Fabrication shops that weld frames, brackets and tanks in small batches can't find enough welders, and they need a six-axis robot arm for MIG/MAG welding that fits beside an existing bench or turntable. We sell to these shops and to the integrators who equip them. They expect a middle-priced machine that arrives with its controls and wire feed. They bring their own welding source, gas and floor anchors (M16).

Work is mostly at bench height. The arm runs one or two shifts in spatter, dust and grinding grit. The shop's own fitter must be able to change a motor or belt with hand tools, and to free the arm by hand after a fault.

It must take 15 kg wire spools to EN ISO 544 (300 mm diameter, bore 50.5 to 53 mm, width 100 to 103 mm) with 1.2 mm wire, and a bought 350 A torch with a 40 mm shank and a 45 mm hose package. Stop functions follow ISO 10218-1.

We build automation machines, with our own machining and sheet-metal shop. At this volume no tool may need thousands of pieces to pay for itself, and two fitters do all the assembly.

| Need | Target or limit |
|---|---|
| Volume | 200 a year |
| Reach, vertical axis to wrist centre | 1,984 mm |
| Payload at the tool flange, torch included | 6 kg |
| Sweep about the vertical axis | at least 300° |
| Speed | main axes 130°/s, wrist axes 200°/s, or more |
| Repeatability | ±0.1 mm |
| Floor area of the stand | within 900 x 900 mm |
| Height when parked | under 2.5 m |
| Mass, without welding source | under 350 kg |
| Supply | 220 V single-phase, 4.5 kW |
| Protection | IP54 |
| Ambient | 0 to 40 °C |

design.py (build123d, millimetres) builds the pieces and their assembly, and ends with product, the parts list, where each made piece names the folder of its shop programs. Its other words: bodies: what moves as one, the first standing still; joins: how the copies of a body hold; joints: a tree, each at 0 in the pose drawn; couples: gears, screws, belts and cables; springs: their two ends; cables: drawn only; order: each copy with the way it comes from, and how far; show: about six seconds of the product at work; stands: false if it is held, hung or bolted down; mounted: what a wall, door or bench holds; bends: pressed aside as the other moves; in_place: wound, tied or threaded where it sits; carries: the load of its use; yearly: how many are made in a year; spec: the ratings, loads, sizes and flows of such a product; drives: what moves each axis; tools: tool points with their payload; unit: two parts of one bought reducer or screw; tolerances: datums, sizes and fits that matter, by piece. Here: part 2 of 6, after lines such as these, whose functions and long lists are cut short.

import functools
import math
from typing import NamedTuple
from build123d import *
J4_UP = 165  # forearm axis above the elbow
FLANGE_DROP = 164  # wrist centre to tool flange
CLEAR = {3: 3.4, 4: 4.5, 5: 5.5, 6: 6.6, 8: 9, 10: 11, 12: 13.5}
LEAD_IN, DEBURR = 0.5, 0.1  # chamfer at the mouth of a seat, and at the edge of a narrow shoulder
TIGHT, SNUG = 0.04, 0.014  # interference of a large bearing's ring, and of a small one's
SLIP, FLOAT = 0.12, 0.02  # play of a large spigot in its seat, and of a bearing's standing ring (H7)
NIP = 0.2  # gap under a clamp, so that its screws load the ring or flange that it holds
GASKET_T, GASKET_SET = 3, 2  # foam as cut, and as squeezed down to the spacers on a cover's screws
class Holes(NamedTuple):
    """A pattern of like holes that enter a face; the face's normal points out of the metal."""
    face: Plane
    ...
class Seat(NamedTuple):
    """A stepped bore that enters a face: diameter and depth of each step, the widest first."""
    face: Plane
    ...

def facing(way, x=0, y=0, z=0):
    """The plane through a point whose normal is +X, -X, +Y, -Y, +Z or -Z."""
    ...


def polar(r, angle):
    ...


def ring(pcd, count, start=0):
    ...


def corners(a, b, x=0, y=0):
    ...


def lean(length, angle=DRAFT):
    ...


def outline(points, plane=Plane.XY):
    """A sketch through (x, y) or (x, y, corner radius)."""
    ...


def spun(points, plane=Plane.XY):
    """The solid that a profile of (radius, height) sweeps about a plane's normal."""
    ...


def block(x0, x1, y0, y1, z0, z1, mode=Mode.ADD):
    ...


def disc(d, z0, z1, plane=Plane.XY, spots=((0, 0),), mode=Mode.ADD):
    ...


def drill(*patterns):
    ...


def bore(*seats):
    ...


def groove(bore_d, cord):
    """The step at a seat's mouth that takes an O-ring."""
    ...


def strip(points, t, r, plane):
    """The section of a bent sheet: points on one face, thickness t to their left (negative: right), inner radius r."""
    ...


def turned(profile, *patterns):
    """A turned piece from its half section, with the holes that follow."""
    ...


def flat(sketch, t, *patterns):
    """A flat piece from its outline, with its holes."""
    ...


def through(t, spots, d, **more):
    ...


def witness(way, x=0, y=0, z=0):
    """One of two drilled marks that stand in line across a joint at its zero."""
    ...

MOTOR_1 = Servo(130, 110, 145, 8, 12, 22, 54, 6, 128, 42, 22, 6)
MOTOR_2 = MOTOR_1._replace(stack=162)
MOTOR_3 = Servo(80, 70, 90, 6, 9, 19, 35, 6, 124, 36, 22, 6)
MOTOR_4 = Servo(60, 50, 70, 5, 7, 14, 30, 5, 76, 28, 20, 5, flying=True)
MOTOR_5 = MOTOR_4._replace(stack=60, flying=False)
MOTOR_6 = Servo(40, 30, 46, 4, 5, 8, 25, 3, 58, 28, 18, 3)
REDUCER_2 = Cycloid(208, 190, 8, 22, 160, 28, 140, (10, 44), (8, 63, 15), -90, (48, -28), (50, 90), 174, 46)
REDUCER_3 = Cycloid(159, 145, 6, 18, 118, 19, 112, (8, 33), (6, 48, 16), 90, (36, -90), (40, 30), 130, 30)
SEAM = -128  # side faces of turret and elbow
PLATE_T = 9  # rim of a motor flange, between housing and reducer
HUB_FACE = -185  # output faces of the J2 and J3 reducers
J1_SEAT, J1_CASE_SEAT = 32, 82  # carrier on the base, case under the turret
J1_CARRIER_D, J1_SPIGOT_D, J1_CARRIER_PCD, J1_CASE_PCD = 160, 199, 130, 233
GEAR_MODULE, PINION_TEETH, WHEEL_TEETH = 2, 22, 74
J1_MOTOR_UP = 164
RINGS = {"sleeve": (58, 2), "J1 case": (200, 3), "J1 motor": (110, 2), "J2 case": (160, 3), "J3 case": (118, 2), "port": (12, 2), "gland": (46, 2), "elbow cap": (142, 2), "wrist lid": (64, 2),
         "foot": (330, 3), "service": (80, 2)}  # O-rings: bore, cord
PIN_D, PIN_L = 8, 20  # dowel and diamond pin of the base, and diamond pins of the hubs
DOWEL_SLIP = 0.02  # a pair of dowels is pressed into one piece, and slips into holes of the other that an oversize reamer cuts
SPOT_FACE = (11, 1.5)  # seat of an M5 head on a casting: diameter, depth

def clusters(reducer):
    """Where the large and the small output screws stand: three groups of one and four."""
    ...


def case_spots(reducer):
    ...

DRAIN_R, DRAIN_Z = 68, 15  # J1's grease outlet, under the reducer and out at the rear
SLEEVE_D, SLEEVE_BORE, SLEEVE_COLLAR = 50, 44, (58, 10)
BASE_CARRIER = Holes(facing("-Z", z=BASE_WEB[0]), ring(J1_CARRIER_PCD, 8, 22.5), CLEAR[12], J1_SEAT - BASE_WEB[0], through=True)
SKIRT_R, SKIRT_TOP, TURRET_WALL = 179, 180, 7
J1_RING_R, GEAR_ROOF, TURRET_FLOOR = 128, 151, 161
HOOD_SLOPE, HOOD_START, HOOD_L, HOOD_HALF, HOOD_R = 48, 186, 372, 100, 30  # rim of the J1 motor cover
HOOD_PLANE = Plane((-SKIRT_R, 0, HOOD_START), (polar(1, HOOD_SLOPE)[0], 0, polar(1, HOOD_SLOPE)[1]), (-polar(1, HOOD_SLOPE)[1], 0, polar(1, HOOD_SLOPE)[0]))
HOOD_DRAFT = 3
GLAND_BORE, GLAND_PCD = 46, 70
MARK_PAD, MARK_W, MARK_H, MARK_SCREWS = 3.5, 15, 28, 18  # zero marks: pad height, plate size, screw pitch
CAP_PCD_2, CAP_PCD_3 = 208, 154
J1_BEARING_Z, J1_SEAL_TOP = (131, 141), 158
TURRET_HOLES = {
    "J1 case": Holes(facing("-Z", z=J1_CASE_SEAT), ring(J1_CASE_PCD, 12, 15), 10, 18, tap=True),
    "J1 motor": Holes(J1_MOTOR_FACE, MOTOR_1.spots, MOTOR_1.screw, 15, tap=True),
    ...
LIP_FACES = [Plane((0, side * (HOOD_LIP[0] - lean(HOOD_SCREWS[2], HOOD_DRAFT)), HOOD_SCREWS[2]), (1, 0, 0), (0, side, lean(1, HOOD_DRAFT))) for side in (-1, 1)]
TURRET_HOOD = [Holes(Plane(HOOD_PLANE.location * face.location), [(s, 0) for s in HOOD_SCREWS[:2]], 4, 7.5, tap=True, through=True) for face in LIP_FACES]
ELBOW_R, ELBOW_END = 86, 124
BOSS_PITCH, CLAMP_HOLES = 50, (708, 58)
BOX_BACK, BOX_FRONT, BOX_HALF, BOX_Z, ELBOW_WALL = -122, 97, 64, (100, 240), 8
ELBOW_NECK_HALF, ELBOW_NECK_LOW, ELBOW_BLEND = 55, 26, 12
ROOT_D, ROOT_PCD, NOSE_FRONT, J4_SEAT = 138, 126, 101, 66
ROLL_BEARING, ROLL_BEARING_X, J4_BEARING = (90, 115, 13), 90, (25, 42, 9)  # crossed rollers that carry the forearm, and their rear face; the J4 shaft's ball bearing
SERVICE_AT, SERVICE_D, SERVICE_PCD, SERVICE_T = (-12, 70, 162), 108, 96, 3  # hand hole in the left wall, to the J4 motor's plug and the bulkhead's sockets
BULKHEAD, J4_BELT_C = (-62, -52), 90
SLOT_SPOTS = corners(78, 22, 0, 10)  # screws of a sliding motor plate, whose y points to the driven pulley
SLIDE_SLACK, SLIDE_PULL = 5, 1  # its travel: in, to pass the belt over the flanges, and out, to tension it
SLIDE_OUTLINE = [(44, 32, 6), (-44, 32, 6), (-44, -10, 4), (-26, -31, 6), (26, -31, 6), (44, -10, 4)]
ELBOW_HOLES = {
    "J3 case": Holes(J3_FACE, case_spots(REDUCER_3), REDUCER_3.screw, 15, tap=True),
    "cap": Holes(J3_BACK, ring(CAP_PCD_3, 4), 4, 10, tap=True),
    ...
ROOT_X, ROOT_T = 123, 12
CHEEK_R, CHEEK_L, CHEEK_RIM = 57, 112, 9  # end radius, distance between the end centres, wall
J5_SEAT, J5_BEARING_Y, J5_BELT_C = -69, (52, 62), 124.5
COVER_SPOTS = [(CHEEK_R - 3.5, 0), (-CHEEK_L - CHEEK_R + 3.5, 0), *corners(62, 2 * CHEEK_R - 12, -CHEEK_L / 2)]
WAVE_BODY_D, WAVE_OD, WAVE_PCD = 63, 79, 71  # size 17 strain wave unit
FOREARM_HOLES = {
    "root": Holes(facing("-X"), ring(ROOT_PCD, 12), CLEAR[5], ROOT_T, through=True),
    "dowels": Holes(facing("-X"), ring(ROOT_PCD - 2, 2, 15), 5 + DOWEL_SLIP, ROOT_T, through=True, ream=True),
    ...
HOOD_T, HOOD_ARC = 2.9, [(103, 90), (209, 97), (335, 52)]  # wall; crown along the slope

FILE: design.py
HOOD_SKIRT_T, HOOD_GAP = 3.15, 2.2  # the formed wall is thickest at the screws; its edge stands off the rim, on the foam strip
CAP_2, CAP_WALL, CAP_NOTCH = (113, 68, 14), 5, (20, 8)  # radius, height, bevel; notch diameter and floor
CAP_2_HOLES = Holes(facing("+Z", z=CAP_NOTCH[1]), ring(CAP_PCD_2, 4), CLEAR[5], CAP_NOTCH[1], through=True, sink=SPOT_FACE)
CAP_3_GROOVE = groove(*RINGS["elbow cap"])
CAP_3_PROFILE = [(0, 10), (68, 10), (68, CAP_3_GROOVE[1]), (CAP_3_GROOVE[0] / 2, CAP_3_GROOVE[1]), (CAP_3_GROOVE[0] / 2, 0), (ELBOW_R - 1, 0), (ELBOW_R - 1, 11), (ELBOW_R - 4, 14), (0, 14)]
CAP_3_HOLES = through(14, ring(CAP_PCD_3, 4), CLEAR[4], sink=(8, 6))
COVER_T, REAR_T = 2, 3
REAR_OUTLINE = [(side * y, z, r) for side, way in ((1, 1), (-1, -1)) for y, z, r in
                [(ELBOW_NECK_HALF, ELBOW_NECK_LOW + 1 - J4_UP, 8), (ELBOW_NECK_HALF, -66, 6), (BOX_HALF, -56, 6), (BOX_HALF, BOX_Z[1] - J4_UP - 1, 12)][::way]]
GLAND_FLANGE = [(18, -5), (GLAND_BORE / 2 - 0.55, -5), (GLAND_BORE / 2 - 0.05, -4.5), (GLAND_BORE / 2 - 0.05, 0), (42, 0), (42, 4), (41, 5), (18, 5)]
GLAND_HOLES, GLAND_THREAD = through(5, ring(GLAND_PCD, 4), CLEAR[4], sink=(8, 2.5)), Holes(facing("+Z", z=5), [(0, 0)], 36, 10, tap=True, through=True, fine=1.5)
MARK_T, TICK = 1.5, (0.2, 0.3)  # plate; width and depth of its engraved line


@functools.cache
def hood(inset=0):
    """The J1 motor cover's form, over its sloping rim z = 0: a crowned core, rounded all over."""
    upright = HOOD_PLANE.to_local_coords(Plane.XY.offset(TURRET_FLOOR - 200).location.position), HOOD_PLANE.to_local_coords(HOOD_PLANE.origin + Vector(0, 0, 1))
    half, crown = HOOD_HALF + HOOD_T - HOOD_R - 3, [(s, n - HOOD_R) for s, n in HOOD_ARC]
    with BuildPart() as form:
        with BuildSketch(Plane.XZ):
            with BuildLine():
                arc = ThreePointArc((40, crown[0][1] - 18), crown[1], crown[2])
                Polyline(arc @ 1, (HOOD_L - HOOD_R + 10, -40), (-60, -40), arc @ 0)
            make_face()
        extrude(amount=half + 10, both=True)
        extrude(outline([(side * (half - lean(z, HOOD_DRAFT)), z) for side, z in ((1, -40), (1, 100), (-1, 100), (-1, -40))], Plane.YZ.offset(-100)), amount=600, dir=(1, 0, 0), mode=Mode.INTERSECT)
        with BuildSketch(Plane(upright[0], z_dir=upright[1])):
            Circle(SKIRT_R - 1 - HOOD_R)
            with Locations(Plane(upright[0], z_dir=upright[1]).to_local_coords(HOOD_PLANE.to_local_coords(Vector(150, 0, TURRET_FLOOR - 200)))):
                Rectangle(300, 300)
        extrude(amount=900, mode=Mode.INTERSECT)
        offset(amount=HOOD_R - inset, kind=Kind.ARC)
    return form.part


HOOD_HOLES = [Holes(face.offset(HOOD_T + 1), TURRET_HOOD[0].spots, 5, HOOD_T + 2, through=True) for face in LIP_FACES]


def make_motor_cover():
    with BuildPart() as cover:
        add(hood())
        add(hood(HOOD_T), mode=Mode.SUBTRACT)
        split(bisect_by=Plane.XY.offset(HOOD_GAP))
        drill(*HOOD_HOLES)
    return cover.part


def make_motor_cover_seal():
    """A foam strip between the cover's edge and the turret's rim."""
    with BuildPart() as seal:
        add(hood())
        add(hood(HOOD_T), mode=Mode.SUBTRACT)
        block(-HOOD_L, 2 * HOOD_L, -2 * HOOD_HALF, 2 * HOOD_HALF, 0, GASKET_T, Mode.INTERSECT)
    return seal.part


def gasket(edge, width, holes):
    """A cover's gasket: a band inside its edge, with an eye round the spacer of each screw."""
    window = offset(edge, amount=-width)
    with BuildSketch() as sheet:
        add(edge)
        add(window, mode=Mode.SUBTRACT)
        with Locations(*holes.spots):
            Circle(holes.d + 4)
        add(edge, mode=Mode.INTERSECT)
        with Locations(*holes.spots):
            Circle(holes.d, mode=Mode.SUBTRACT)
    return flat(sheet.sketch, GASKET_T)


def shoulder_cap(wall=0):
    r, high, bevel = CAP_2
    with BuildPart() as form:
        add(spun([(0, 0), (r - wall, 0), (r - wall - lean(high, 2), high - bevel - wall / 2, 8), (r - wall / 2 - 1.6 * bevel, high - wall, 8), (0, high - wall)]))
        floor = CAP_NOTCH[1] if not wall else -1
        with BuildSketch(Plane.XY.offset(floor)):
            with PolarLocations(CAP_PCD_2 / 2 + 10, 4):
                SlotCenterToCenter(20, CAP_NOTCH[0] + 2 * wall + (4 if wall else 0))
        extrude(amount=high, taper=2 if wall else -2, mode=Mode.SUBTRACT)
    return form.part


def make_shoulder_cap():
    with BuildPart() as cap:
        add(shoulder_cap())
        add(shoulder_cap(CAP_WALL), mode=Mode.SUBTRACT)
        drill(CAP_2_HOLES)
    return cap.part


def make_cap_gasket():
    return gasket(Circle(CAP_2[0]), 12, TURRET_HOLES["cap"])


def make_elbow_cap():
    return turned(CAP_3_PROFILE, CAP_3_HOLES)


def fork_outline():
    with BuildSketch() as sketch:
        with Locations((-CHEEK_L / 2, 0)):
            SlotCenterToCenter(CHEEK_L, 2 * CHEEK_R - 2)
        with Locations(*COVER_SPOTS[:2]):
            Circle(5.5)
    return sketch.sketch


def make_fork_cover():
    return flat(fork_outline(), COVER_T, through(COVER_T, COVER_SPOTS, CLEAR[3]))


def make_fork_gasket():
    return gasket(fork_outline(), CHEEK_RIM - 1, FOREARM_HOLES["near cover"])


def make_rear_plate():
    return flat(outline(REAR_OUTLINE), REAR_T, through(REAR_T, ELBOW_HOLES["rear"].spots, CLEAR[4]))


def make_rear_gasket():
    return gasket(outline(REAR_OUTLINE), ELBOW_WALL + 1, ELBOW_HOLES["rear"])


def make_service_cover():
    with BuildSketch() as cover:
        Circle(SERVICE_D / 2 - 1)
    return flat(cover.sketch, SERVICE_T, through(SERVICE_T, ELBOW_HOLES["service"].spots + INLINE_THREAD.spots, CLEAR[4]))


def make_gland_flange():
    return turned(GLAND_FLANGE, GLAND_HOLES)


def make_zero_mark():
    with BuildPart() as mark:
        extrude(outline([(*p, 1) for p in corners(MARK_W - 1, MARK_H)]), amount=MARK_T, dir=(0, 0, 1))
        block(-MARK_W / 2, MARK_W / 2, -TICK[0] / 2, TICK[0] / 2, MARK_T - TICK[1], MARK_T, Mode.SUBTRACT)
        drill(through(MARK_T, TURRET_HOLES["mark"].spots, CLEAR[3]))
    return mark.part


# ---------------------------------------------------------------- servo motors; the shaft points to +z from the flange face
def motor_stator(m):
    core = 0.28 * m.frame
    with BuildPart() as stator:
        with BuildSketch():
            Rectangle(m.frame, m.frame)
            Circle(m.pcd / 2 + 1.25 * m.screw, mode=Mode.INTERSECT)
        extrude(amount=-m.flange)
        with BuildSketch():
            Rectangle(m.frame, m.frame)
            Rectangle(m.pcd - 1.75 * m.screw - 1, m.pcd - 1.75 * m.screw - 1, rotation=45, mode=Mode.INTERSECT)
        extrude(amount=-m.stack)
        disc(m.spigot, 0, m.screw / 2 + 0.5)
        disc(m.shaft + 0.1, 10, -m.stack, mode=Mode.SUBTRACT)
        disc(2 * core + 1, -m.flange - 6, 8 - m.stack, mode=Mode.SUBTRACT)
        drill(Holes(Plane.XY, m.spots, CLEAR[m.screw], m.flange))
    return stator.part


def motor_rotor(m):
    with BuildPart() as rotor:
        disc(m.shaft, m.shaft_l, -m.stack - m.brake - m.encoder / 2)
        disc(0.56 * m.frame, -m.flange - 6.1, 8.1 - m.stack)  # magnets
        disc(0.55 * m.frame, -m.stack - 4, -m.stack - 8)  # brake disc
        block(0, m.shaft / 2 + 0.4 * m.key, -m.key / 2, m.key / 2, m.screw + 3, m.shaft_l - 2)  # key to DIN 6885
        drill(m.end_thread)
    return rotor.part


def motor_brake(m):
    with BuildPart() as brake:
        disc(0.84 * m.frame, -m.stack, -m.stack - m.brake)
        disc(m.shaft + 1, -m.stack, -m.stack - m.brake, mode=Mode.SUBTRACT)
        disc(0.55 * m.frame + 1, -m.stack - 3.8, -m.stack - 8.2, mode=Mode.SUBTRACT)
    return brake.part


def motor_socket(m):
    """Where the keyed plug of the motor's hybrid lead sits, or its flying lead leaves, on the encoder's +x side."""
    return 0.31 * m.frame + (2 if m.flying else 8), 0, -m.stack - m.brake - m.encoder / 2


def motor_encoder(m):
    top = -m.stack - m.brake
    with BuildPart() as encoder:
        disc(0.62 * m.frame, top, top - m.encoder)
        chamfer(encoder.edges().sort_by(Axis.Z)[0], 2)
        disc(m.encoder - 6, 0, -0.3 * m.frame + 6 * m.flying, facing("+X", *motor_socket(m)))
        disc(m.shaft + 1, top, top - m.encoder / 2 - 1, mode=Mode.SUBTRACT)
    return encoder.part


# ---------------------------------------------------------------- J1 drive; heights as on the base
J1_FLANGE, J1_INPUT_TOP, WHEEL_W, WHEEL_BORE = (250, 25), 112, 16, 70
J1_CARRIER_THREADS = Holes(facing("-Z", z=J1_SEAT), BASE_CARRIER.spots, 12, 22, tap=True)
J1_INPUT_THREADS = Holes(facing("+Z", z=J1_INPUT_TOP), ring(86, 6), 5, 8, tap=True, through=True)
WHEEL_HOLES = through(WHEEL_W, J1_INPUT_THREADS.spots, CLEAR[5], sink=(9.5, 6))
PINION_W, PINION_HUB, BACKLASH = 20, (37, 20), 0.1
PINION_SCREW = Holes(facing("+X", PINION_HUB[0] / 2, 0, PINION_W + 11), [(0, 0)], 6, 6, tap=True, through=True)
SLEEVE_TOP = J1_MOTOR_UP - 2
HARNESS = [(1, 13, 11), (13, 4, 11), (10, -10, 9), (-1, -14, 6.5), (-11, -9, 6.5), (-13, 2, 6.5), (-1, -1, 7), (-10, 11, 4)]  # place and diameter of the leads to J1 to J6 and the feeder, and of the earth bond
HARNESS_CLAMP_T, HARNESS_SLIT, HOLDER_D, CLAMP_DISC_D, LEAD_GRIP = 10, 0.2, 58, SLEEVE_BORE + 1.2, 0.4
SLIT_ANGLES = [196 if math.hypot(x, y) < d else math.degrees(math.atan2(y, x)) for x, y, d in HARNESS]  # outward; the middle lead's runs between two others
HOLDER_HOLES = through(HARNESS_CLAMP_T, TURRET_HOLES["holder"].spots, CLEAR[5])
J1_SLEEVE = [(SLEEVE_BORE / 2 + 1, 0), (SLEEVE_COLLAR[0] / 2 - 0.5, 0), (SLEEVE_COLLAR[0] / 2 + 0.03, 1), (SLEEVE_COLLAR[0] / 2 + 0.03, SLEEVE_COLLAR[1]), (SLEEVE_D / 2, SLEEVE_COLLAR[1]),
             *[(r, SLEEVE_TOP - J1_SEAT + SLEEVE_COLLAR[1] - z) for r, z in ((SLEEVE_D / 2, 3), (SLEEVE_D / 2 - 1, 0), (SLEEVE_BORE / 2 + 1, 0), (SLEEVE_BORE / 2, 1))], (SLEEVE_BORE / 2, 1)]


def cycloid_discs(d, z, t, mode=Mode.ADD):
    for k in (0, 1):
        disc(d, z + k * 14 - t / 2, z + k * 14 + t / 2, mode=mode)


def make_j1_reducer_case():
    with BuildPart() as case:
        disc(J1_SPIGOT_D - SLIP, J1_SEAT + 10, J1_CASE_SEAT + 18)
        disc(J1_FLANGE[0], J1_CASE_SEAT - J1_FLANGE[1], J1_CASE_SEAT)
        disc(J1_CARRIER_D, 0, 120, mode=Mode.SUBTRACT)
        cycloid_discs(J1_SPIGOT_D - 14, 63, 12.1, Mode.SUBTRACT)
        drill(Holes(facing("+Z", z=J1_CASE_SEAT), TURRET_HOLES["J1 case"].spots, CLEAR[10], J1_FLANGE[1]))
    return case.part


def make_j1_reducer_carrier():
    with BuildPart() as carrier:
        disc(J1_CARRIER_D - SLIP, J1_SEAT, J1_INPUT_TOP - 9)
        cycloid_discs(J1_SPIGOT_D - 15, 63, 12)
        disc(SLEEVE_D + 3, 0, 120, mode=Mode.SUBTRACT)
        disc(66.1, 66, 120, mode=Mode.SUBTRACT)
        disc(78, 85.95, 96.05, mode=Mode.SUBTRACT)
        drill(J1_CARRIER_THREADS, Holes(facing("-Z", 0, DRAIN_R, J1_SEAT), [(0, 0)], 8, 31))  # screws; grease way from the discs
    return carrier.part


def make_j1_reducer_input():
    top, r = J1_INPUT_TOP, SLEEVE_D / 2 + 1.5
    return turned([(r, 67), (33, 67), (33, 86), (38, 86), (38, 96), (33, 96), (33, top - 8), (50, top - 8), (50, top), (WHEEL_BORE / 2, top), (WHEEL_BORE / 2, top + WHEEL_W),
                   (32, top + WHEEL_W), (32, J1_BEARING_Z[0]), *[((60 + SNUG) / 2, z) for z in J1_BEARING_Z], (r, J1_BEARING_Z[1])], J1_INPUT_THREADS)


def gear(teeth):
    """Involute teeth at 20 degrees, a tooth on +x."""
    r, angle = GEAR_MODULE * teeth / 2, math.radians(20)
    base, tip, root = r * math.cos(angle), r + GEAR_MODULE, r - 1.25 * GEAR_MODULE

    def half(radius):
        a = math.acos(min(base / radius, 1))
        return math.degrees((math.pi * GEAR_MODULE / 2 - BACKLASH) / (2 * r) + math.tan(angle) - angle - math.tan(a) + a)

    low = max(base, root + 0.6)
    foot = half(low) + math.degrees(0.3 / root)
    with BuildLine() as tooth:
        for side in (-1, 1):
            Line(polar(root, side * foot), polar(low, side * half(low)))
            ThreePointArc([polar(q, side * half(q)) for q in (low, r, tip)])
        Line(polar(tip, -half(tip)), polar(tip, half(tip)))
        Line(polar(root, foot), polar(root, 360 / teeth - foot))
    return Face(Wire([edge.rotate(Axis.Z, 360 * k / teeth) for k in range(teeth) for edge in tooth.edges()]))


def make_centre_gear():
    with BuildPart() as wheel:
        extrude(gear(WHEEL_TEETH), amount=WHEEL_W, dir=(0, 0, 1))
        bore(Seat(facing("-Z"), [(WHEEL_BORE, WHEEL_W)]))
        drill(WHEEL_HOLES)
    return wheel.part


def key_top(m):
    return m.shaft / 2 + 0.4 * m.key + 0.4


def keyway(m, z0, z1):
    block(0, key_top(m), -m.key / 2, m.key / 2, z0, z1, Mode.SUBTRACT)


def make_pinion():
    with BuildPart() as pinion:
        extrude(gear(PINION_TEETH), amount=PINION_W, dir=(0, 0, 1))
        disc(PINION_HUB[0], PINION_W, PINION_W + PINION_HUB[1])
        bore(Seat(facing("+Z", z=PINION_W + PINION_HUB[1]), [(MOTOR_1.shaft, PINION_W + PINION_HUB[1])]))
        keyway(MOTOR_1, 0, PINION_W + PINION_HUB[1])
        drill(PINION_SCREW)
    return pinion.part


def make_harness_clamp():
    """A rubber disc, slit to each hole so that plugged leads are laid in, which its holder squeezes onto them."""
    with BuildSketch() as clamp:
        Circle(CLAMP_DISC_D / 2)
        for (x, y, d), angle in zip(HARNESS, SLIT_ANGLES):
            with Locations(Location((x, y), angle)):
                Circle((d - LEAD_GRIP) / 2, mode=Mode.SUBTRACT)
                Rectangle(SLEEVE_BORE, HARNESS_SLIT, align=(Align.MIN, Align.CENTER), mode=Mode.SUBTRACT)
    return flat(clamp.sketch, HARNESS_CLAMP_T)


def make_harness_holder():
    """It turns with the turret, and keeps the leads off the mouth of the standing sleeve."""
    with BuildSketch() as holder:
        Circle(HOLDER_D / 2)
        for x, y in HOLDER_HOLES.spots:
            with Locations(Location((x / 2, y / 2), math.degrees(math.atan2(y, x)))):
                SlotCenterToCenter(math.hypot(x, y), 16)
        Circle(SLEEVE_BORE / 2, mode=Mode.SUBTRACT)
    return flat(holder.sketch, HARNESS_CLAMP_T, HOLDER_HOLES)


def make_j1_sleeve():
    return turned(J1_SLEEVE)


# ---------------------------------------------------------------- J2 and J3 drives
OUTPUT_UP = SEAM - PLATE_T - HUB_FACE
DRIVE_2, DRIVE_3 = (REDUCER_2, MOTOR_2, (40, 62)), (REDUCER_3, MOTOR_3, (30, 47))  # reducer, motor, lip seal
CASE_RINGS = {REDUCER_2: RINGS["J2 case"], REDUCER_3: RINGS["J3 case"]}
END_GRIP, END_SINK = 26, 11  # the screw that draws an input gear onto the motor shaft's end: its grip, and the bore that its head passes
PIPE_D, PIPE_WALL, PIPE_L, PIPE_THREAD, PIPE_IN = 10, 2, 234, 10, 8  # grease outlet, from the motor flange to the open end of the barrel


def output_threads(reducer):
    return [Holes(facing("+Z", z=OUTPUT_UP), spots, m, 2 * m, tap=True) for spots, m in zip(clusters(reducer), (reducer.big[0], reducer.small[0]))]


def cycloid_case(reducer):
    with BuildPart() as case:
        disc(reducer.spigot, -reducer.back, OUTPUT_UP - 10)
        disc(reducer.od, 0, reducer.flange)
        disc(reducer.out_d + 0.1, -50, 50, mode=Mode.SUBTRACT)
        cycloid_discs(reducer.out_d + 13, 4, 6.1, Mode.SUBTRACT)
        drill(Holes(facing("+Z", z=reducer.flange), case_spots(reducer), CLEAR[reducer.screw], reducer.flange))
    return case.part


def cycloid_output(reducer, motor, seal):
    with BuildPart() as output:
        disc(reducer.out_d, -reducer.back, OUTPUT_UP)
        cycloid_discs(reducer.out_d + 12, 4, 6)
        disc(seal[0] + 0.1, -50, OUTPUT_UP - 16, mode=Mode.SUBTRACT)
        face = facing("+Z", z=OUTPUT_UP)
        drill(*output_threads(reducer), Holes(face, [polar(*reducer.plug)], 8, 24), Holes(face, [polar(*reducer.pin)], PIN_D, PIN_L / 2 + 1), Holes(face, [(0, 0)], END_SINK, 16))
    return output.part


def end_hole(reducer, motor, seal):
    depth = OUTPUT_UP - 17 + PLATE_T + reducer.plate_l - motor.shaft_l
    return Holes(facing("+Z", z=OUTPUT_UP - 17), [(0, 0)], CLEAR[motor.end], depth, through=True, sink=(END_SINK, depth - END_GRIP))


def cycloid_input(reducer, motor, seal):
    """The input gear, keyed to the motor's shaft and screwed to its end."""
    face = -PLATE_T - reducer.plate_l
    with BuildPart() as shaft:
        disc(seal[0], face + 7, OUTPUT_UP - 17)
        disc(motor.shaft, face, face + motor.shaft_l, mode=Mode.SUBTRACT)
        keyway(motor, face, face + motor.shaft_l)
        drill(end_hole(reducer, motor, seal))
    return shaft.part


def flange_floor(reducer):
    return PLATE_T - reducer.back - 3

def flange_profile(reducer, motor, seal):
    """The cup between housing, reducer and motor; z = 0 is the housing's face."""
    r, floor, low, c = (reducer.plate_d - SLIP) / 2, flange_floor(reducer), -reducer.plate_l, LEAD_IN
    ring_d, sunk = groove(*CASE_RINGS[reducer])
    return [(motor.spigot / 2 + c, low), (r - c, low), (r, low + c), (r, 0), (reducer.od / 2, 0), (reducer.od / 2, PLATE_T),
            (ring_d / 2, PLATE_T), (ring_d / 2, PLATE_T - sunk), (reducer.spigot / 2 + c, PLATE_T - sunk), (reducer.spigot / 2, PLATE_T - sunk - c),
            (reducer.spigot / 2, floor), (seal[1] / 2 + c, floor), (seal[1] / 2, floor - c), (seal[1] / 2, floor - 7), (seal[0] / 2 + 3, floor - 7),
            (seal[0] / 2 + 3, low + motor.screw / 2 + 1.5), (motor.spigot / 2, low + motor.screw / 2 + 1.5), (motor.spigot / 2, low + c)]


def flange_holes(reducer, motor, seal):
    """The case's screws, the motor's threads, and the grease outlet under the motor."""
    back = facing("-Z", z=-reducer.plate_l)
    return [through(PLATE_T, case_spots(reducer), CLEAR[reducer.screw]), Holes(back, motor.spots, motor.screw, 2 * motor.screw + 1, tap=True),
            Holes(back, [(0, motor.frame / 2 + 8)], 10, reducer.plate_l + flange_floor(reducer), tap=True, through=True, fine=1)]


def make_j2_motor_flange():
    return turned(flange_profile(*DRIVE_2), *flange_holes(*DRIVE_2))


def make_j3_motor_flange():
    return turned(flange_profile(*DRIVE_3), *flange_holes(*DRIVE_3))


def make_grease_pipe():
    return turned([(PIPE_D / 2 - PIPE_WALL, 0), (PIPE_D / 2, 0), (PIPE_D / 2, PIPE_L), (PIPE_D / 2 - PIPE_WALL, PIPE_L)])


def make_grease_cap():
    """z = 0 is its floor, which seals on the pipe's end."""
    with BuildPart() as cap:
        with BuildSketch(Plane.XY.offset(3)):
            RegularPolygon(7, 6, major_radius=False)
        extrude(amount=-3 - PIPE_IN)
        disc(PIPE_D, 0, -PIPE_IN, mode=Mode.SUBTRACT)
    return cap.part


# ---------------------------------------------------------------- J4 drive
# Strain wave reducer, hollow, size 25, without an output bearing: the forearm has its own
ROLL_OD = 110
ROLL_FT = 9
ROLL_PCD = 102
ROLL_N = 12
ROLL_HOLE = 4.5
ROLL_BODY = 90
ROLL_DEPTH = 27.5
ROLL_OUTZ = 14
ROLL_L = 48.5
ROLL_BORE = 29
ROLL_SHAFT = 35
ROLL_OUTD = 76
ROLL_OPCD = 57
ROLL_ON = 12
ROLL_OM = 4
ROLL_IND = 42
ROLL_IPCD = 35.5
ROLL_IM = 3


def make_roll_housing():
    up = (Align.CENTER, Align.CENTER, Align.MIN)
    with BuildPart() as case:
        with Locations((0, 0, -ROLL_DEPTH)):
            Cylinder(ROLL_BODY / 2, ROLL_DEPTH + ROLL_FT, align=up)
        chamfer(case.edges().filter_by(GeomType.CIRCLE), 0.8)
        Cylinder(ROLL_OD / 2, ROLL_FT, align=up)
        with Locations((0, 0, ROLL_FT)):
            with PolarLocations(ROLL_PCD / 2, ROLL_N):
                Hole(ROLL_HOLE / 2, ROLL_FT)
        with BuildSketch(Plane.XY.offset(0.2 * ROLL_DEPTH - ROLL_DEPTH)):
            Circle(ROLL_BODY / 2 + 1)
            Circle(ROLL_BODY / 2 - 0.4, mode=Mode.SUBTRACT)
        extrude(amount=0.5, mode=Mode.SUBTRACT)
        with Locations((0, 0, -ROLL_DEPTH)):
            with PolarLocations(0.43 * ROLL_BODY, 6, start_angle=30):
                Cylinder(0.035 * ROLL_BODY, 4, mode=Mode.SUBTRACT)
        with Locations((0, 0, 2)):
            Cylinder(ROLL_OUTD / 2 + 0.45, ROLL_OUTZ, align=up, mode=Mode.SUBTRACT)
        Hole(ROLL_SHAFT / 2 + 0.45)
    return case.part


def make_roll_output():
    with BuildPart() as disc:
        with Locations((0, 0, 2.3)):
            Cylinder(ROLL_OUTD / 2, ROLL_OUTZ - 2.3, align=(Align.CENTER, Align.CENTER, Align.MIN))
        chamfer(disc.edges().filter_by(GeomType.CIRCLE), 0.5)
        with Locations((0, 0, ROLL_OUTZ)):
            with PolarLocations(ROLL_OPCD / 2, ROLL_ON):
                Hole(ROLL_OM / 2, 2 * ROLL_OM)
            Cylinder(ROLL_SHAFT / 2 + 2.5, 2, mode=Mode.SUBTRACT)
        Hole(ROLL_SHAFT / 2 + 0.45)
    return disc.part


def make_roll_input_shaft():
    low, up = ROLL_OUTZ + 1 - ROLL_L, (Align.CENTER, Align.CENTER, Align.MIN)
    with BuildPart() as shaft:
        with Locations((0, 0, low)):
            Cylinder(ROLL_SHAFT / 2, ROLL_L, align=up)
            Cylinder(ROLL_IND / 2, -ROLL_DEPTH - 0.4 - low, align=up)
        with Locations((0, 0, low)):
            with PolarLocations(ROLL_IPCD / 2, 6):
                Cylinder(ROLL_IM / 2, 9, mode=Mode.SUBTRACT)
        Hole(ROLL_BORE / 2)
        chamfer(shaft.faces().sort_by(Axis.Z)[-1].edges(), 0.5)
    return shaft.part


HUB_L, HUB_T, HUB_WEB, HUB_SHOULDER_R, HUB_PILOT = ROOT_X - ROLL_BEARING_X, 12, 18, 48.5, 38  # from the bearing's rear face: length, flange, screws' seat
TUBE_SLEEVE, SHAFT_BORE = (21, 1, 204), 22  # cable sleeve: diameter, wall, length; the J6 motor's plug passes it beside the J5 lead
# Hub and ring stand off disc and nose by the nip: their screws, at 3 N m, load the bearing's two rings and can't pass them by
ROLL_HUB = [(TUBE_SLEEVE[0] / 2 - 0.02, -3), (HUB_PILOT / 2 - 0.52, -3), (HUB_PILOT / 2 - 0.02, -2.5), (HUB_PILOT / 2 - 0.02, NIP), ((ROLL_BEARING[0] - FLOAT) / 2 - LEAD_IN, NIP), ((ROLL_BEARING[0] - FLOAT) / 2, NIP + LEAD_IN),
            ((ROLL_BEARING[0] - FLOAT) / 2, ROLL_BEARING[2]), (HUB_SHOULDER_R, ROLL_BEARING[2]), (HUB_SHOULDER_R, HUB_L - HUB_T), (ROOT_D / 2 - LEAD_IN, HUB_L - HUB_T), (ROOT_D / 2, HUB_L - HUB_T + LEAD_IN),
            (ROOT_D / 2, HUB_L), (35, HUB_L), (35, HUB_WEB), (TUBE_SLEEVE[0] / 2 + 0.5, HUB_WEB), (TUBE_SLEEVE[0] / 2 - 0.02, HUB_WEB - 0.5)]
ROLL_HUB_HOLES = [Holes(facing("+Z", z=HUB_WEB), ring(ROLL_OPCD, ROLL_ON), CLEAR[4], HUB_WEB - NIP, through=True),
                  Holes(facing("+Z", z=HUB_L), FOREARM_HOLES["root"].spots, 5, HUB_T, tap=True, through=True),
                  Holes(facing("+Z", z=HUB_L), [(-x, y) for x, y in FOREARM_HOLES["dowels"].spots], 5, HUB_T, through=True, ream=True)]
ROLL_DISC_T = ROLL_BEARING_X - J4_SEAT - ROLL_OUTZ  # between the reducer's output and the hub; it clamps the bearing's inner ring
ROLL_DISC = [(HUB_PILOT / 2, 0), (ROLL_OUTD / 2 + 0.02, 0), (ROLL_OUTD / 2 + 0.02, -2.5), (ROLL_OUTD / 2 + 0.52, -3), (42, -3), (42, 0), (HUB_SHOULDER_R, 0), (HUB_SHOULDER_R, ROLL_DISC_T), (HUB_PILOT / 2, ROLL_DISC_T)]
ROLL_DISC_HOLES = through(ROLL_DISC_T, ROLL_HUB_HOLES[0].spots, CLEAR[4])
RING_T, RING_PILOT = ROOT_X - HUB_T - 1 - NOSE_FRONT, ROLL_BEARING_X + ROLL_BEARING[2] - NOSE_FRONT  # from the nose; it clamps the outer ring
ROLL_RING = [(ROLL_BEARING[1] / 2 + 0.55, NIP), (ROOT_D / 2, NIP), (ROOT_D / 2, RING_T), (HUB_SHOULDER_R + 1, RING_T), (HUB_SHOULDER_R + 1, RING_PILOT + 1.5), (54, RING_PILOT + 1.5), (54, RING_PILOT),
             (ROLL_BEARING[1] / 2 + 0.05, RING_PILOT), (ROLL_BEARING[1] / 2 + 0.05, NIP + LEAD_IN)]
ROLL_RING_HOLES = Holes(facing("+Z", z=RING_T), ELBOW_HOLES["ring"].spots, CLEAR[4], RING_T - NIP, through=True, sink=(8, 4.5))
ROLL_INPUT_X = J4_SEAT + ROLL_OUTZ + 1 - ROLL_L
PULLEY_LIFT, PULLEY_L, PULLEY_HUB_L, PULLEY_FACE, BELT_W = 8, 20, 7.5, 10.3, 9
BELT_UP = PULLEY_LIFT + (PULLEY_L + PULLEY_HUB_L) / 2
J4_TEETH, J5_TEETH, BELT_PITCH = 40, 30, 3
SHAFT_JOURNAL, SHAFT_L = ROLL_INPUT_X - BULKHEAD[0] - J4_BEARING[2], ROLL_INPUT_X - BULKHEAD[0] + PULLEY_LIFT + PULLEY_L
ROLL_SHAFT_PROFILE = [(SHAFT_BORE / 2, 0), (ROLL_IND / 2 + 0.02, 0), (ROLL_IND / 2 + 0.02, -3), (24, -3), (24, 5), (14.5, 5), (14.5, SHAFT_JOURNAL),
                      *[((J4_BEARING[0] + SNUG) / 2, SHAFT_JOURNAL + z) for z in (0, J4_BEARING[2])], (12.5, SHAFT_JOURNAL + J4_BEARING[2] + 1),
                      (12.5, SHAFT_L - LEAD_IN), (12.5 - LEAD_IN, SHAFT_L), (SHAFT_BORE / 2, SHAFT_L)]
DOG = (2.5, 1.25)  # point of the shaft pulley's set screws, which stands in a cross hole of the shaft
SHAFT_DOG_HOLES = [Holes(facing(way, x, y, SHAFT_L - PULLEY_L + PULLEY_HUB_L / 2), [(0, 0)], DOG[0], 2, through=True) for way, x, y in (("+Y", 0, 12.5), ("-X", -12.5, 0))]
ROLL_SHAFT_HOLES = through(5, ring(ROLL_IPCD, 6), CLEAR[3])
# The guard covers the J4 shaft's pulley, carries the sleeve's free end, leads into it over a round lip, and grips each lead behind its plug
GUARD_LIFT, GUARD_T, GUARD_LIP, GUARD_PLAY = 30, 8, 3, 0.25
GUARD_OUTLINE = [(side * y, z, r) for side in (1, -1) for y, z, r in [(36, -27, 12), (36, 14, 10), (52, 24, 10), (52, 58, 15)][::side]]
GUARD_HOLES = [through(GUARD_T, ELBOW_HOLES["guard"].spots, CLEAR[4]), through(GUARD_T, ELBOW_HOLES["lead way"].spots, 24)]
GUARD_MOUTH = TUBE_SLEEVE[0] - 2 * TUBE_SLEEVE[1] - 0.2
GUARD_SEAT = Seat(facing("-Z"), [(TUBE_SLEEVE[0] + GUARD_PLAY, GUARD_T - GUARD_LIP)])
INLINE_D, INLINE_L, INLINE_UP = 18, 44, 28  # coupling of the J4 motor's flying lead, and its height on the service cover
LEAD_CLAMP_UP, LEAD_CLAMP_PITCH, LEAD_CLAMP_THREAD = 26, 14, Holes(facing("-Z"), [(0, 0)], 5, 12, tap=True)
INLINE_THREAD = Holes(facing("-Z"), [(0, 0)], 4, 9, tap=True)
SLIDE_T = 5
SLIDE_THREADS = through(SLIDE_T, MOTOR_4.spots, MOTOR_4.screw, tap=True)


def make_roll_hub():
    return turned(ROLL_HUB, *ROLL_HUB_HOLES)


def make_roll_disc():
    return turned(ROLL_DISC, ROLL_DISC_HOLES)


def make_roll_ring():
    return turned(ROLL_RING, ROLL_RING_HOLES)


def make_roll_shaft():
    return turned(ROLL_SHAFT_PROFILE, ROLL_SHAFT_HOLES, *SHAFT_DOG_HOLES)


def make_j4_sleeve():
    d, wall, length = TUBE_SLEEVE
    return turned([(d / 2 - wall, 0), (d / 2, 0), (d / 2, length), (d / 2 - wall, length)])


def make_lead_guard():
    with BuildPart() as guard:
        extrude(outline(GUARD_OUTLINE), amount=GUARD_T, dir=(0, 0, 1))
        disc(GUARD_MOUTH, 0, GUARD_T, mode=Mode.SUBTRACT)
        fillet(guard.faces().sort_by(Axis.Z)[-1].inner_wires()[0].edges(), GUARD_LIP - 1)
        bore(GUARD_SEAT)
        drill(*GUARD_HOLES)
    return guard.part


def make_inline_coupling():
    """Keyed socket and plug, on a foot that stands at z = 0."""
    half, r = INLINE_L / 2, INLINE_D / 2
    with BuildPart() as coupling:
        add(spun([(0, -half), (5, -half), (r, 4 - half), (r, half - 4), (5, half), (0, half)], facing("+Y", z=INLINE_UP)))
        disc(12, 0, INLINE_UP)
        drill(INLINE_THREAD)
    return coupling.part


def make_lead_clamp():
    """It grips the J5 and J6 leads side by side, on a foot that stands at z = 0."""
    with BuildPart() as clamp:
        disc(14, 0, LEAD_CLAMP_UP - 7)
        block(-8, 8, -15, 15, LEAD_CLAMP_UP - 7, LEAD_CLAMP_UP + 7)
        disc(GROMMET[0], -8, 8, facing("+X", z=LEAD_CLAMP_UP), [(side * LEAD_CLAMP_PITCH / 2, 0) for side in (-1, 1)], Mode.SUBTRACT)
        drill(LEAD_CLAMP_THREAD)
    return clamp.part


def slide_outline():
    with BuildSketch() as sketch:
        add(outline(SLIDE_OUTLINE))
        Circle(MOTOR_4.spigot / 2 + 0.15, mode=Mode.SUBTRACT)
        with Locations(*[(x, y + (SLIDE_PULL - SLIDE_SLACK) / 2) for x, y in SLOT_SPOTS]):
            SlotCenterToCenter(SLIDE_PULL + SLIDE_SLACK, CLEAR[4], rotation=90, mode=Mode.SUBTRACT)
    return sketch.sketch


def make_lead_coupling():
    """A keyed socket for the elbow's bulkhead, with its plug."""
    with BuildPart() as coupling:
        add(spun([(0, -10), (8, -10), (8, 0), (9, 0), (9, 20), (5, 24), (0, 24)]))
        with BuildSketch():
            RegularPolygon(10, 6, major_radius=False)
        extrude(amount=4)
    return coupling.part


def make_motor_plate():
    return flat(slide_outline(), SLIDE_T, SLIDE_THREADS)


def pitch_r(teeth):
    return teeth * BELT_PITCH / (2 * math.pi)


def pulley_screws(shaft):
    return [Holes(Plane((0, 0, PULLEY_HUB_L / 2), z_dir=way).offset(shaft / 2 + 5), [(0, 0)], 4, 5, tap=True, through=True) for way in ((0, 1, 0), (-1, 0, 0))]


def pulley(teeth, shaft):
    """An HTD 3M pulley with flanges and a hub."""
    tip, low = pitch_r(teeth) - 0.38, (PULLEY_L + PULLEY_HUB_L - PULLEY_FACE) / 2
    with BuildPart() as wheel:
        disc(shaft + 10, 0, PULLEY_HUB_L)
        disc(2 * tip + 4, PULLEY_HUB_L, low)
        disc(2 * tip + 4, low + PULLEY_FACE, PULLEY_L)
        with BuildSketch(Plane.XY.offset(low)):
            Circle(tip)
            with PolarLocations(tip - 0.3, teeth):
                Circle(1, mode=Mode.SUBTRACT)
        extrude(amount=PULLEY_FACE)
        disc(shaft, 0, PULLEY_L, mode=Mode.SUBTRACT)
        if shaft == MOTOR_4.shaft:
            keyway(MOTOR_4, 0, PULLEY_L)
        for h in pulley_screws(shaft):
            drill(h._replace(depth=6))
    return wheel.part


def belt(teeth, centres):
    """A toothed belt round two like pulleys, the second at x = centres; its teeth are left off."""
    with BuildPart() as loop:
        with BuildSketch():
            with Locations((centres / 2, 0)):
                SlotCenterToCenter(centres, 2 * (pitch_r(teeth) + 0.8))
                SlotCenterToCenter(centres, 2 * (pitch_r(teeth) - 0.38), mode=Mode.SUBTRACT)
        extrude(amount=BELT_W / 2, both=True)
    return loop.part


# ---------------------------------------------------------------- J5 and J6 reducers; z = 0 is the flange's seat, the output looks down
WAVE_FLANGE_T, WAVE_BODY_L, WAVE_OUT, WAVE_OUT_D = 6, 24, 27, 48
WAVE_THREADS = Holes(facing("-Z", z=-WAVE_OUT), ring(27, 6), 5, 8, tap=True)
WAVE_END = Holes(facing("-Z", z=-13.9), [(0, 0)], CLEAR[MOTOR_6.end], 5.9, through=True, sink=(6, 3.4))  # for the screw that draws the J6 generator onto the motor's shaft
WAVE_HOLES = through(WAVE_FLANGE_T, FOREARM_HOLES["J5 case"].spots, CLEAR[4])


def make_wave_case():
    r = WAVE_OUT_D / 2
    return turned([(r + 0.05, -WAVE_BODY_L), (WAVE_BODY_D / 2, -WAVE_BODY_L), (WAVE_BODY_D / 2, 0), (WAVE_OD / 2, 0), (WAVE_OD / 2, WAVE_FLANGE_T), (10.05, WAVE_FLANGE_T), (10.05, 3),
                   (r + 0.05, 3), (r + 0.05, -15.95), (r + 3.5, -15.95), (r + 3.5, -20.05), (r + 0.05, -20.05)], WAVE_HOLES)


def make_wave_output(*access):
    """Flexible cup and output flange, on the crossed rollers."""
    r = WAVE_OUT_D / 2
    return turned([(0, -WAVE_OUT), (r, -WAVE_OUT), (r, -20), (r + 3, -20), (r + 3, -16), (r, -16), (r, 2.5), (r - 1.5, 2.5), (r - 1.5, -14), (0, -14)], WAVE_THREADS, *access)


def make_j6_reducer_output():
    return make_wave_output(Holes(WAVE_THREADS.face, [(0, 0)], WAVE_END.sink[0], WAVE_OUT - 14))


def wave_generator():
    r = WAVE_OUT_D / 2 - 1.55
    return spun([(0, -13.9), (10, -13.9), (10, -5), (r, -5), (r, 2.9), (10, 2.9), (10, WAVE_FLANGE_T), (0, WAVE_FLANGE_T)])


def make_j5_reducer_input():
    with BuildPart() as shaft:
        add(wave_generator())
        disc(MOTOR_5.shaft, 0, MOTOR_5.shaft_l - 2)
        block(0, MOTOR_5.shaft / 2 + 0.4 * MOTOR_5.key, -MOTOR_5.key / 2, MOTOR_5.key / 2, PULLEY_LIFT, MOTOR_5.shaft_l - 3)
    return shaft.part


def make_j6_reducer_input():
    with BuildPart() as hub:
        add(wave_generator())
        end = J6_MOTOR_Z - J6_SEAT - MOTOR_6.shaft_l
        disc(MOTOR_6.shaft, end, WAVE_FLANGE_T, mode=Mode.SUBTRACT)
        keyway(MOTOR_6, end, WAVE_FLANGE_T)
        drill(WAVE_END)
    return hub.part


# ---------------------------------------------------------------- wrist, about the J5 axis
WRIST_W, WRIST_R, WRIST_Z, WRIST_BORE, WRIST_LID_T = 88, 4, (-96, 53), 62, 3
J6_SEAT, J6_MOTOR_Z, NOSE_END = -110, -93, -150
J5_OUTPUT_Y, JOURNAL_PILOT = J5_SEAT + WAVE_OUT, 38
WRIST_SEATS = {"reducer": Seat(facing("-Y", y=-WRIST_W / 2), [(WAVE_OUT_D, WRIST_W / 2 + J5_OUTPUT_Y)]), "journal": Seat(facing("+Y", y=WRIST_W / 2), [(JOURNAL_PILOT, WRIST_W / 2 + 31)]),
               "motor": Seat(facing("-Z", z=WRIST_Z[0]), [(WRIST_BORE, WRIST_Z[1] - WRIST_Z[0])]), "lid": Seat(facing("+Z", z=WRIST_Z[1]), [groove(*RINGS["wrist lid"])])}
WRIST_HOLES = {"output": Holes(facing("-Y", y=J5_OUTPUT_Y), WAVE_THREADS.spots, CLEAR[5], 11, through=True),
               "journal": Holes(facing("+Y", y=WRIST_W / 2), ring(49, 4, 45), 4, 10, tap=True),
               "plate": Holes(facing("-Z", z=WRIST_Z[0]), corners(72, 72), 5, 13, tap=True),
               "lid": Holes(facing("+Z", z=WRIST_Z[1]), corners(72, 72), 3, 8, tap=True),
               "witness": witness("+Y", 0, WRIST_W / 2, -CHEEK_R - 4)}
WRIST_RECESS, WRIST_RECESS_FACE = (44, 16, 5, 3), facing("-Y", 0, -WRIST_W / 2, -70)  # in the near side, under the cheek: length, height, corner, depth
J6_PLATE_Z = J6_SEAT + NIP  # the reducer's flange stands proud of its recess, and the nose bears on it alone
J6_PLATE_HOLES = [Holes(facing("-Z", z=J6_PLATE_Z), WRIST_HOLES["plate"].spots, CLEAR[5], WRIST_Z[0] - J6_PLATE_Z, through=True, sink=(9.5, 5.5)),
                  Holes(facing("+Z", z=WRIST_Z[0]), WAVE_HOLES.spots, CLEAR[4], 8, through=True, sink=(8, 4.5)),
                  Holes(facing("+Z", z=J6_MOTOR_Z), MOTOR_6.spots, MOTOR_6.screw, 11, tap=True, through=True)]
J6_PILOT = WRIST_BORE - 0.06
J6_PLATE_SEATS = [Seat(facing("-Z", z=J6_PLATE_Z), [(WAVE_OD, WAVE_FLANGE_T - NIP), (MOTOR_6.spigot, J6_MOTOR_Z - J6_PLATE_Z)]), Seat(facing("+Z", z=J6_MOTOR_Z), [(MOTOR_6.spigot, 11)])]
NOSE_PROFILE = [(WAVE_BODY_D / 2 + LEAD_IN, 0), (43, 0), (43, -11), (38, -11), (38, NOSE_END - J6_SEAT + 1), (37, NOSE_END - J6_SEAT), (28, NOSE_END - J6_SEAT),
                (28, -WAVE_BODY_L - 0.5), (WAVE_BODY_D / 2, -WAVE_BODY_L - 0.5), (WAVE_BODY_D / 2, -LEAD_IN)]
NOSE_HOLES, NOSE_MARK = Holes(Plane.XY, WAVE_HOLES.spots, 4, 8, tap=True), witness("+Y", 0, 38, NOSE_END - J6_SEAT + 5)
JOURNAL_L = J5_BEARING_Y[1] - WRIST_W / 2 + 0.5  # the bearing floats on it; the reducer locates the wrist
JOURNAL_PROFILE = [(12, -4), (JOURNAL_PILOT / 2 - 0.52, -4), (JOURNAL_PILOT / 2 - 0.02, -3.5), (JOURNAL_PILOT / 2 - 0.02, 0), (29.5, 0), (30, LEAD_IN), (30, JOURNAL_L), (32, JOURNAL_L),
                   (32, JOURNAL_L + 4), (13, JOURNAL_L + 4), (12, JOURNAL_L + 3)]
GROMMET = (6.1, 24.6, 12)  # grips the J6 lead in the journal, so that no twist reaches its plug
JOURNAL_HOLES = through(JOURNAL_L + 4, WRIST_HOLES["journal"].spots, CLEAR[4])
TOOL_TOP, TOOL_T, TOOL_PILOT = FLANGE_DROP + J6_SEAT - WAVE_OUT, 13, 45  # the tool face has a pilot bore of 45, six M4 and a dowel hole 4 H7
TOOL_PCD, TOOL_PIN = 56, 150
TOOL_PORT = groove(*RINGS["port"])  # its O-ring shuts the reducer's grease in, over the generator's screw
TOOL_PROFILE = [(0, 5), (TOOL_PILOT / 2, 5), (TOOL_PILOT / 2, LEAD_IN), (TOOL_PILOT / 2 + LEAD_IN, 0), (33, 0), (34, 1), (34, TOOL_T), (27, TOOL_T), (27, TOOL_TOP + 1.5),
                (WAVE_OUT_D / 2, TOOL_TOP + 1.5), (WAVE_OUT_D / 2, TOOL_TOP), (TOOL_PORT[0] / 2, TOOL_TOP), (TOOL_PORT[0] / 2, TOOL_TOP - TOOL_PORT[1]), (0, TOOL_TOP - TOOL_PORT[1])]
TOOL_HOLES = [Holes(facing("-Z", z=5), WAVE_THREADS.spots, CLEAR[5], TOOL_TOP - 5, through=True, sink=(9.5, 9)), Holes(facing("-Z"), ring(TOOL_PCD, 6), 4, 10, tap=True),
              Holes(facing("-Z"), [polar(TOOL_PCD / 2, -TOOL_PIN)], 4, 8, ream=True), witness("+Y", 0, 34, TOOL_T - 4)]


def wrist_outline():
    return outline([(*p, WRIST_R) for p in corners(WRIST_W, WRIST_W)])


def make_wrist_body():
    with BuildPart() as body:
        extrude(Pos(0, 0, WRIST_Z[0]) * wrist_outline(), amount=WRIST_Z[1] - WRIST_Z[0], dir=(0, 0, 1))
        with BuildSketch(WRIST_RECESS_FACE):
            RectangleRounded(*WRIST_RECESS[:3])
        extrude(amount=-WRIST_RECESS[3], mode=Mode.SUBTRACT)
        bore(*WRIST_SEATS.values())
        drill(*WRIST_HOLES.values())
    return body.part


def make_wrist_lid():
    return flat(wrist_outline(), WRIST_LID_T, through(WRIST_LID_T, WRIST_HOLES["lid"].spots, CLEAR[3]))


def make_j6_motor_plate():
    with BuildPart() as plate:
        extrude(Pos(0, 0, J6_PLATE_Z) * wrist_outline(), amount=WRIST_Z[0] - J6_PLATE_Z, dir=(0, 0, 1))
        disc(J6_PILOT, WRIST_Z[0], J6_MOTOR_Z)
        bore(*J6_PLATE_SEATS)
        drill(*J6_PLATE_HOLES)
    return plate.part


def make_wrist_nose():
    return turned(NOSE_PROFILE, NOSE_HOLES, NOSE_MARK)


def make_wrist_journal():
    return turned(JOURNAL_PROFILE, JOURNAL_HOLES)


def make_tool_flange():
    return turned(TOOL_PROFILE, *TOOL_HOLES)


# ---------------------------------------------------------------- torch and its bracket, about the tool flange
SPACER_L, BRACKET_T, BRACKET_W, BRACKET_BEND = 27, 14, 60, 8
BRACKET_BACK, BRACKET_OUT, BRACKET_DROP = -35, 126, 162
TORCH_OUT, TORCH_D, CLAMP_H, CLAMP_W, CLAMP_L = 158, 40, 38, 56, 70
CLAMP_Z = -SPACER_L - BRACKET_DROP
BRACKET_SEAT = Seat(facing("-Z", z=-BRACKET_T), [(36, BRACKET_T)])  # takes the spacer's spigot
SPACER_PROFILE = [(14, -SPACER_L - 4), (17.48, -SPACER_L - 4), (17.98, -SPACER_L - 3.5), (17.98, -SPACER_L), (33, -SPACER_L), (33, 0), (TOOL_PILOT / 2 - 0.02, 0), (TOOL_PILOT / 2 - 0.02, 3.5), (TOOL_PILOT / 2 - 0.52, 4), (14, 4)]
# The spacer is the insulating flange: it is laminate, its two dowels stand 11 apart, and each screw passes the bracket in a bush that reaches into it
TORCH_BUSH = (4.2, 6.2, 18, 10, 2)  # bore, shank and its length, flange and its thickness
SPACER_HOLES = Holes(Plane.XY, TOOL_HOLES[1].spots, 6.5, SPACER_L, through=True)
SPACER_PIN = Holes(Plane.XY, [polar(TOOL_PCD / 2, TOOL_PIN)], 4, SPACER_L, through=True, ream=True)  # a dowel at each end
BRACKET_LINE = [(BRACKET_BACK, 0), (BRACKET_OUT, 0), (BRACKET_OUT, -BRACKET_DROP)]
CLAMP_THREADS = Holes(facing("-X", BRACKET_OUT - TORCH_OUT, 0, CLAMP_H / 2), [(-19, 0), (19, 0)], 6, 13, tap=True)
KEY_D, KEY_L, KEY_IN = 5, 24, 3  # two dowels locate the clamp on the bracket, and stand in the keyway of the torch's shank
CLAMP_PINS = Holes(CLAMP_THREADS.face, [(0, -11), (0, 11)], KEY_D, TORCH_OUT - BRACKET_OUT - TORCH_D / 2 + 1, through=True, ream=True)
BRACKET_HOLES = [Holes(facing("-Z", z=-BRACKET_T), SPACER_HOLES.spots, SPACER_HOLES.d, BRACKET_T, through=True),
                 Holes(facing("-X", BRACKET_OUT - BRACKET_T, 0, CLAMP_H / 2 - BRACKET_DROP), CLAMP_THREADS.spots, CLEAR[6], BRACKET_T, through=True)]
BRACKET_PINS = [Holes(BRACKET_HOLES[0].face, TOOL_HOLES[2].spots, 4, BRACKET_T, through=True, ream=True), BRACKET_HOLES[1]._replace(spots=CLAMP_PINS.spots, d=KEY_D + DOWEL_SLIP, ream=True)]
CLAMP_SEAT, CLAMP_SLIT, CLAMP_SCREW_X = Seat(facing("+Z", z=CLAMP_H), [(TORCH_D, CLAMP_H)]), 2, 29
CLAMP_HOLES = [Holes(facing("-Y", CLAMP_SCREW_X, -CLAMP_W / 2, CLAMP_H / 2), [(0, 0)], CLEAR[6], CLAMP_W / 2, through=True, sink=(11, 10)),
               Holes(facing("+Y", CLAMP_SCREW_X, CLAMP_W / 2, CLAMP_H / 2), [(0, 0)], 6, CLAMP_W / 2, tap=True, through=True)]
CLAMP_OUTLINE = [(x + BRACKET_OUT - TORCH_OUT + CLAMP_L / 2, y, 6 if x > 0 else 1) for x, y in corners(CLAMP_L, CLAMP_W)]
NECK_TOP, NECK_STRAIGHT, NECK_BEND, NECK_ANGLE, NECK_TAIL, NOZZLE_L = -148, 56, 70, 28, 38, 104


def make_torch_spacer():
    return turned(SPACER_PROFILE, SPACER_HOLES, SPACER_PIN)


def shoulder_bush(bore_d, shank, length, flange, t):
    """z = 0 is the underside of its flange."""
    return turned([(bore_d / 2, -length), (shank / 2, -length), (shank / 2, 0), (flange / 2, 0), (flange / 2, t), (bore_d / 2, t)])


def make_torch_bracket():
    with BuildPart() as bracket:
        extrude(strip(BRACKET_LINE, -BRACKET_T, BRACKET_BEND, Plane.XZ), amount=BRACKET_W / 2, both=True)
        bore(BRACKET_SEAT)
        drill(*BRACKET_HOLES, *BRACKET_PINS)
    return bracket.part


def make_torch_clamp():
    with BuildPart() as clamp:
        extrude(outline(CLAMP_OUTLINE), amount=CLAMP_H, dir=(0, 0, 1))
        bore(CLAMP_SEAT)
        block(0, CLAMP_L, -CLAMP_SLIT / 2, CLAMP_SLIT / 2, 0, CLAMP_H, Mode.SUBTRACT)
        drill(CLAMP_THREADS, CLAMP_PINS, *CLAMP_HOLES)
    return clamp.part


def make_torch_body():
    """Collision sensor with its switch box, and the holder of the neck; z = 0 is the clamp's underside."""
    with BuildPart() as body:
        add(spun([(0, CLAMP_H + 6), (TORCH_D / 2, CLAMP_H + 6), (TORCH_D / 2, 0), (25, 0), (25, -74), (26, -74), (26, -86), (20, -90), (23.5, -96), (23.5, -102), (16, -106), (16, NECK_TOP), (0, NECK_TOP)]))
        with BuildSketch(Plane.XY.offset(-28)):
            with Locations((26, 0)):
                RectangleRounded(22, 30, 3)
        extrude(amount=-42)
        with BuildSketch(Plane.XY.offset(-114)):
            with Locations((-3, 0)):
                RectangleRounded(42, 36, 3)
        extrude(amount=NECK_TOP + 114)
        block(-TORCH_D / 2, KEY_IN + 0.5 - TORCH_D / 2, -KEY_D / 2 - 0.01, KEY_D / 2 + 0.01, 2, CLAMP_H + 6, Mode.SUBTRACT)
        drill(Holes(facing("-Y", -15, -18, -131), [(0, -9), (0, 9)], 7, 3), Holes(facing("-Y", 0, -25, -14), [(0, 0)], 7, 3), Holes(facing("-Y", 31, -15, -49), [(0, -15), (0, 15)], 4, 2))
    return body.part


def neck_path():
    with BuildLine(Plane.XZ) as path:
        down = Line((0, NECK_TOP), (0, NECK_TOP - NECK_STRAIGHT))
        bend = JernArc(down @ 1, (0, -1), NECK_BEND, -NECK_ANGLE)
        Line(bend @ 1, bend @ 1 + (bend % 1) * NECK_TAIL)
    return path.wire()


NOZZLE_WAY = Vector(-polar(1, NECK_ANGLE)[1], 0, -polar(1, NECK_ANGLE)[0])
NOZZLE_START = Vector(polar(NECK_BEND, NECK_ANGLE)[0] - NECK_BEND, 0, NECK_TOP - NECK_STRAIGHT - polar(NECK_BEND, NECK_ANGLE)[1]) + NOZZLE_WAY * NECK_TAIL


def make_torch_neck():
    path = neck_path()
    with BuildPart() as neck_tube:
        with BuildSketch(Plane.XY.offset(NECK_TOP)):
            Circle(9.5)
        sweep(path=path)
        add(spun([(0, 0), (12.5, 0), (12.5, 66), (9.5, NOZZLE_L), (8, NOZZLE_L), (10, 66), (3, 66), (3, NOZZLE_L - 2), (0, NOZZLE_L - 2)], Plane(NOZZLE_START, z_dir=NOZZLE_WAY)))  # gas nozzle and contact tip
    return neck_tube.part


# ---------------------------------------------------------------- wire feeder, about the middle of its tray's underside
FEEDER_X, INSULATOR_T = -16, 6
CASE_L, CASE_HALF, CASE_H, CASE_BEVEL, CASE_T, CASE_SEAM = 228, 108, 226, 33, 1.2, 4
TRAY_T, TRAY_FLANGE, TRAY_TAB = 4, 26, (-32, 30)
TRAY_BUSH, TRAY_WASHER = (6.2, 8.8, TRAY_T - 0.2, 22, 3), (6.4, 18, 1.6)  # a laminate bush and an ISO 7093 washer under each of its screws
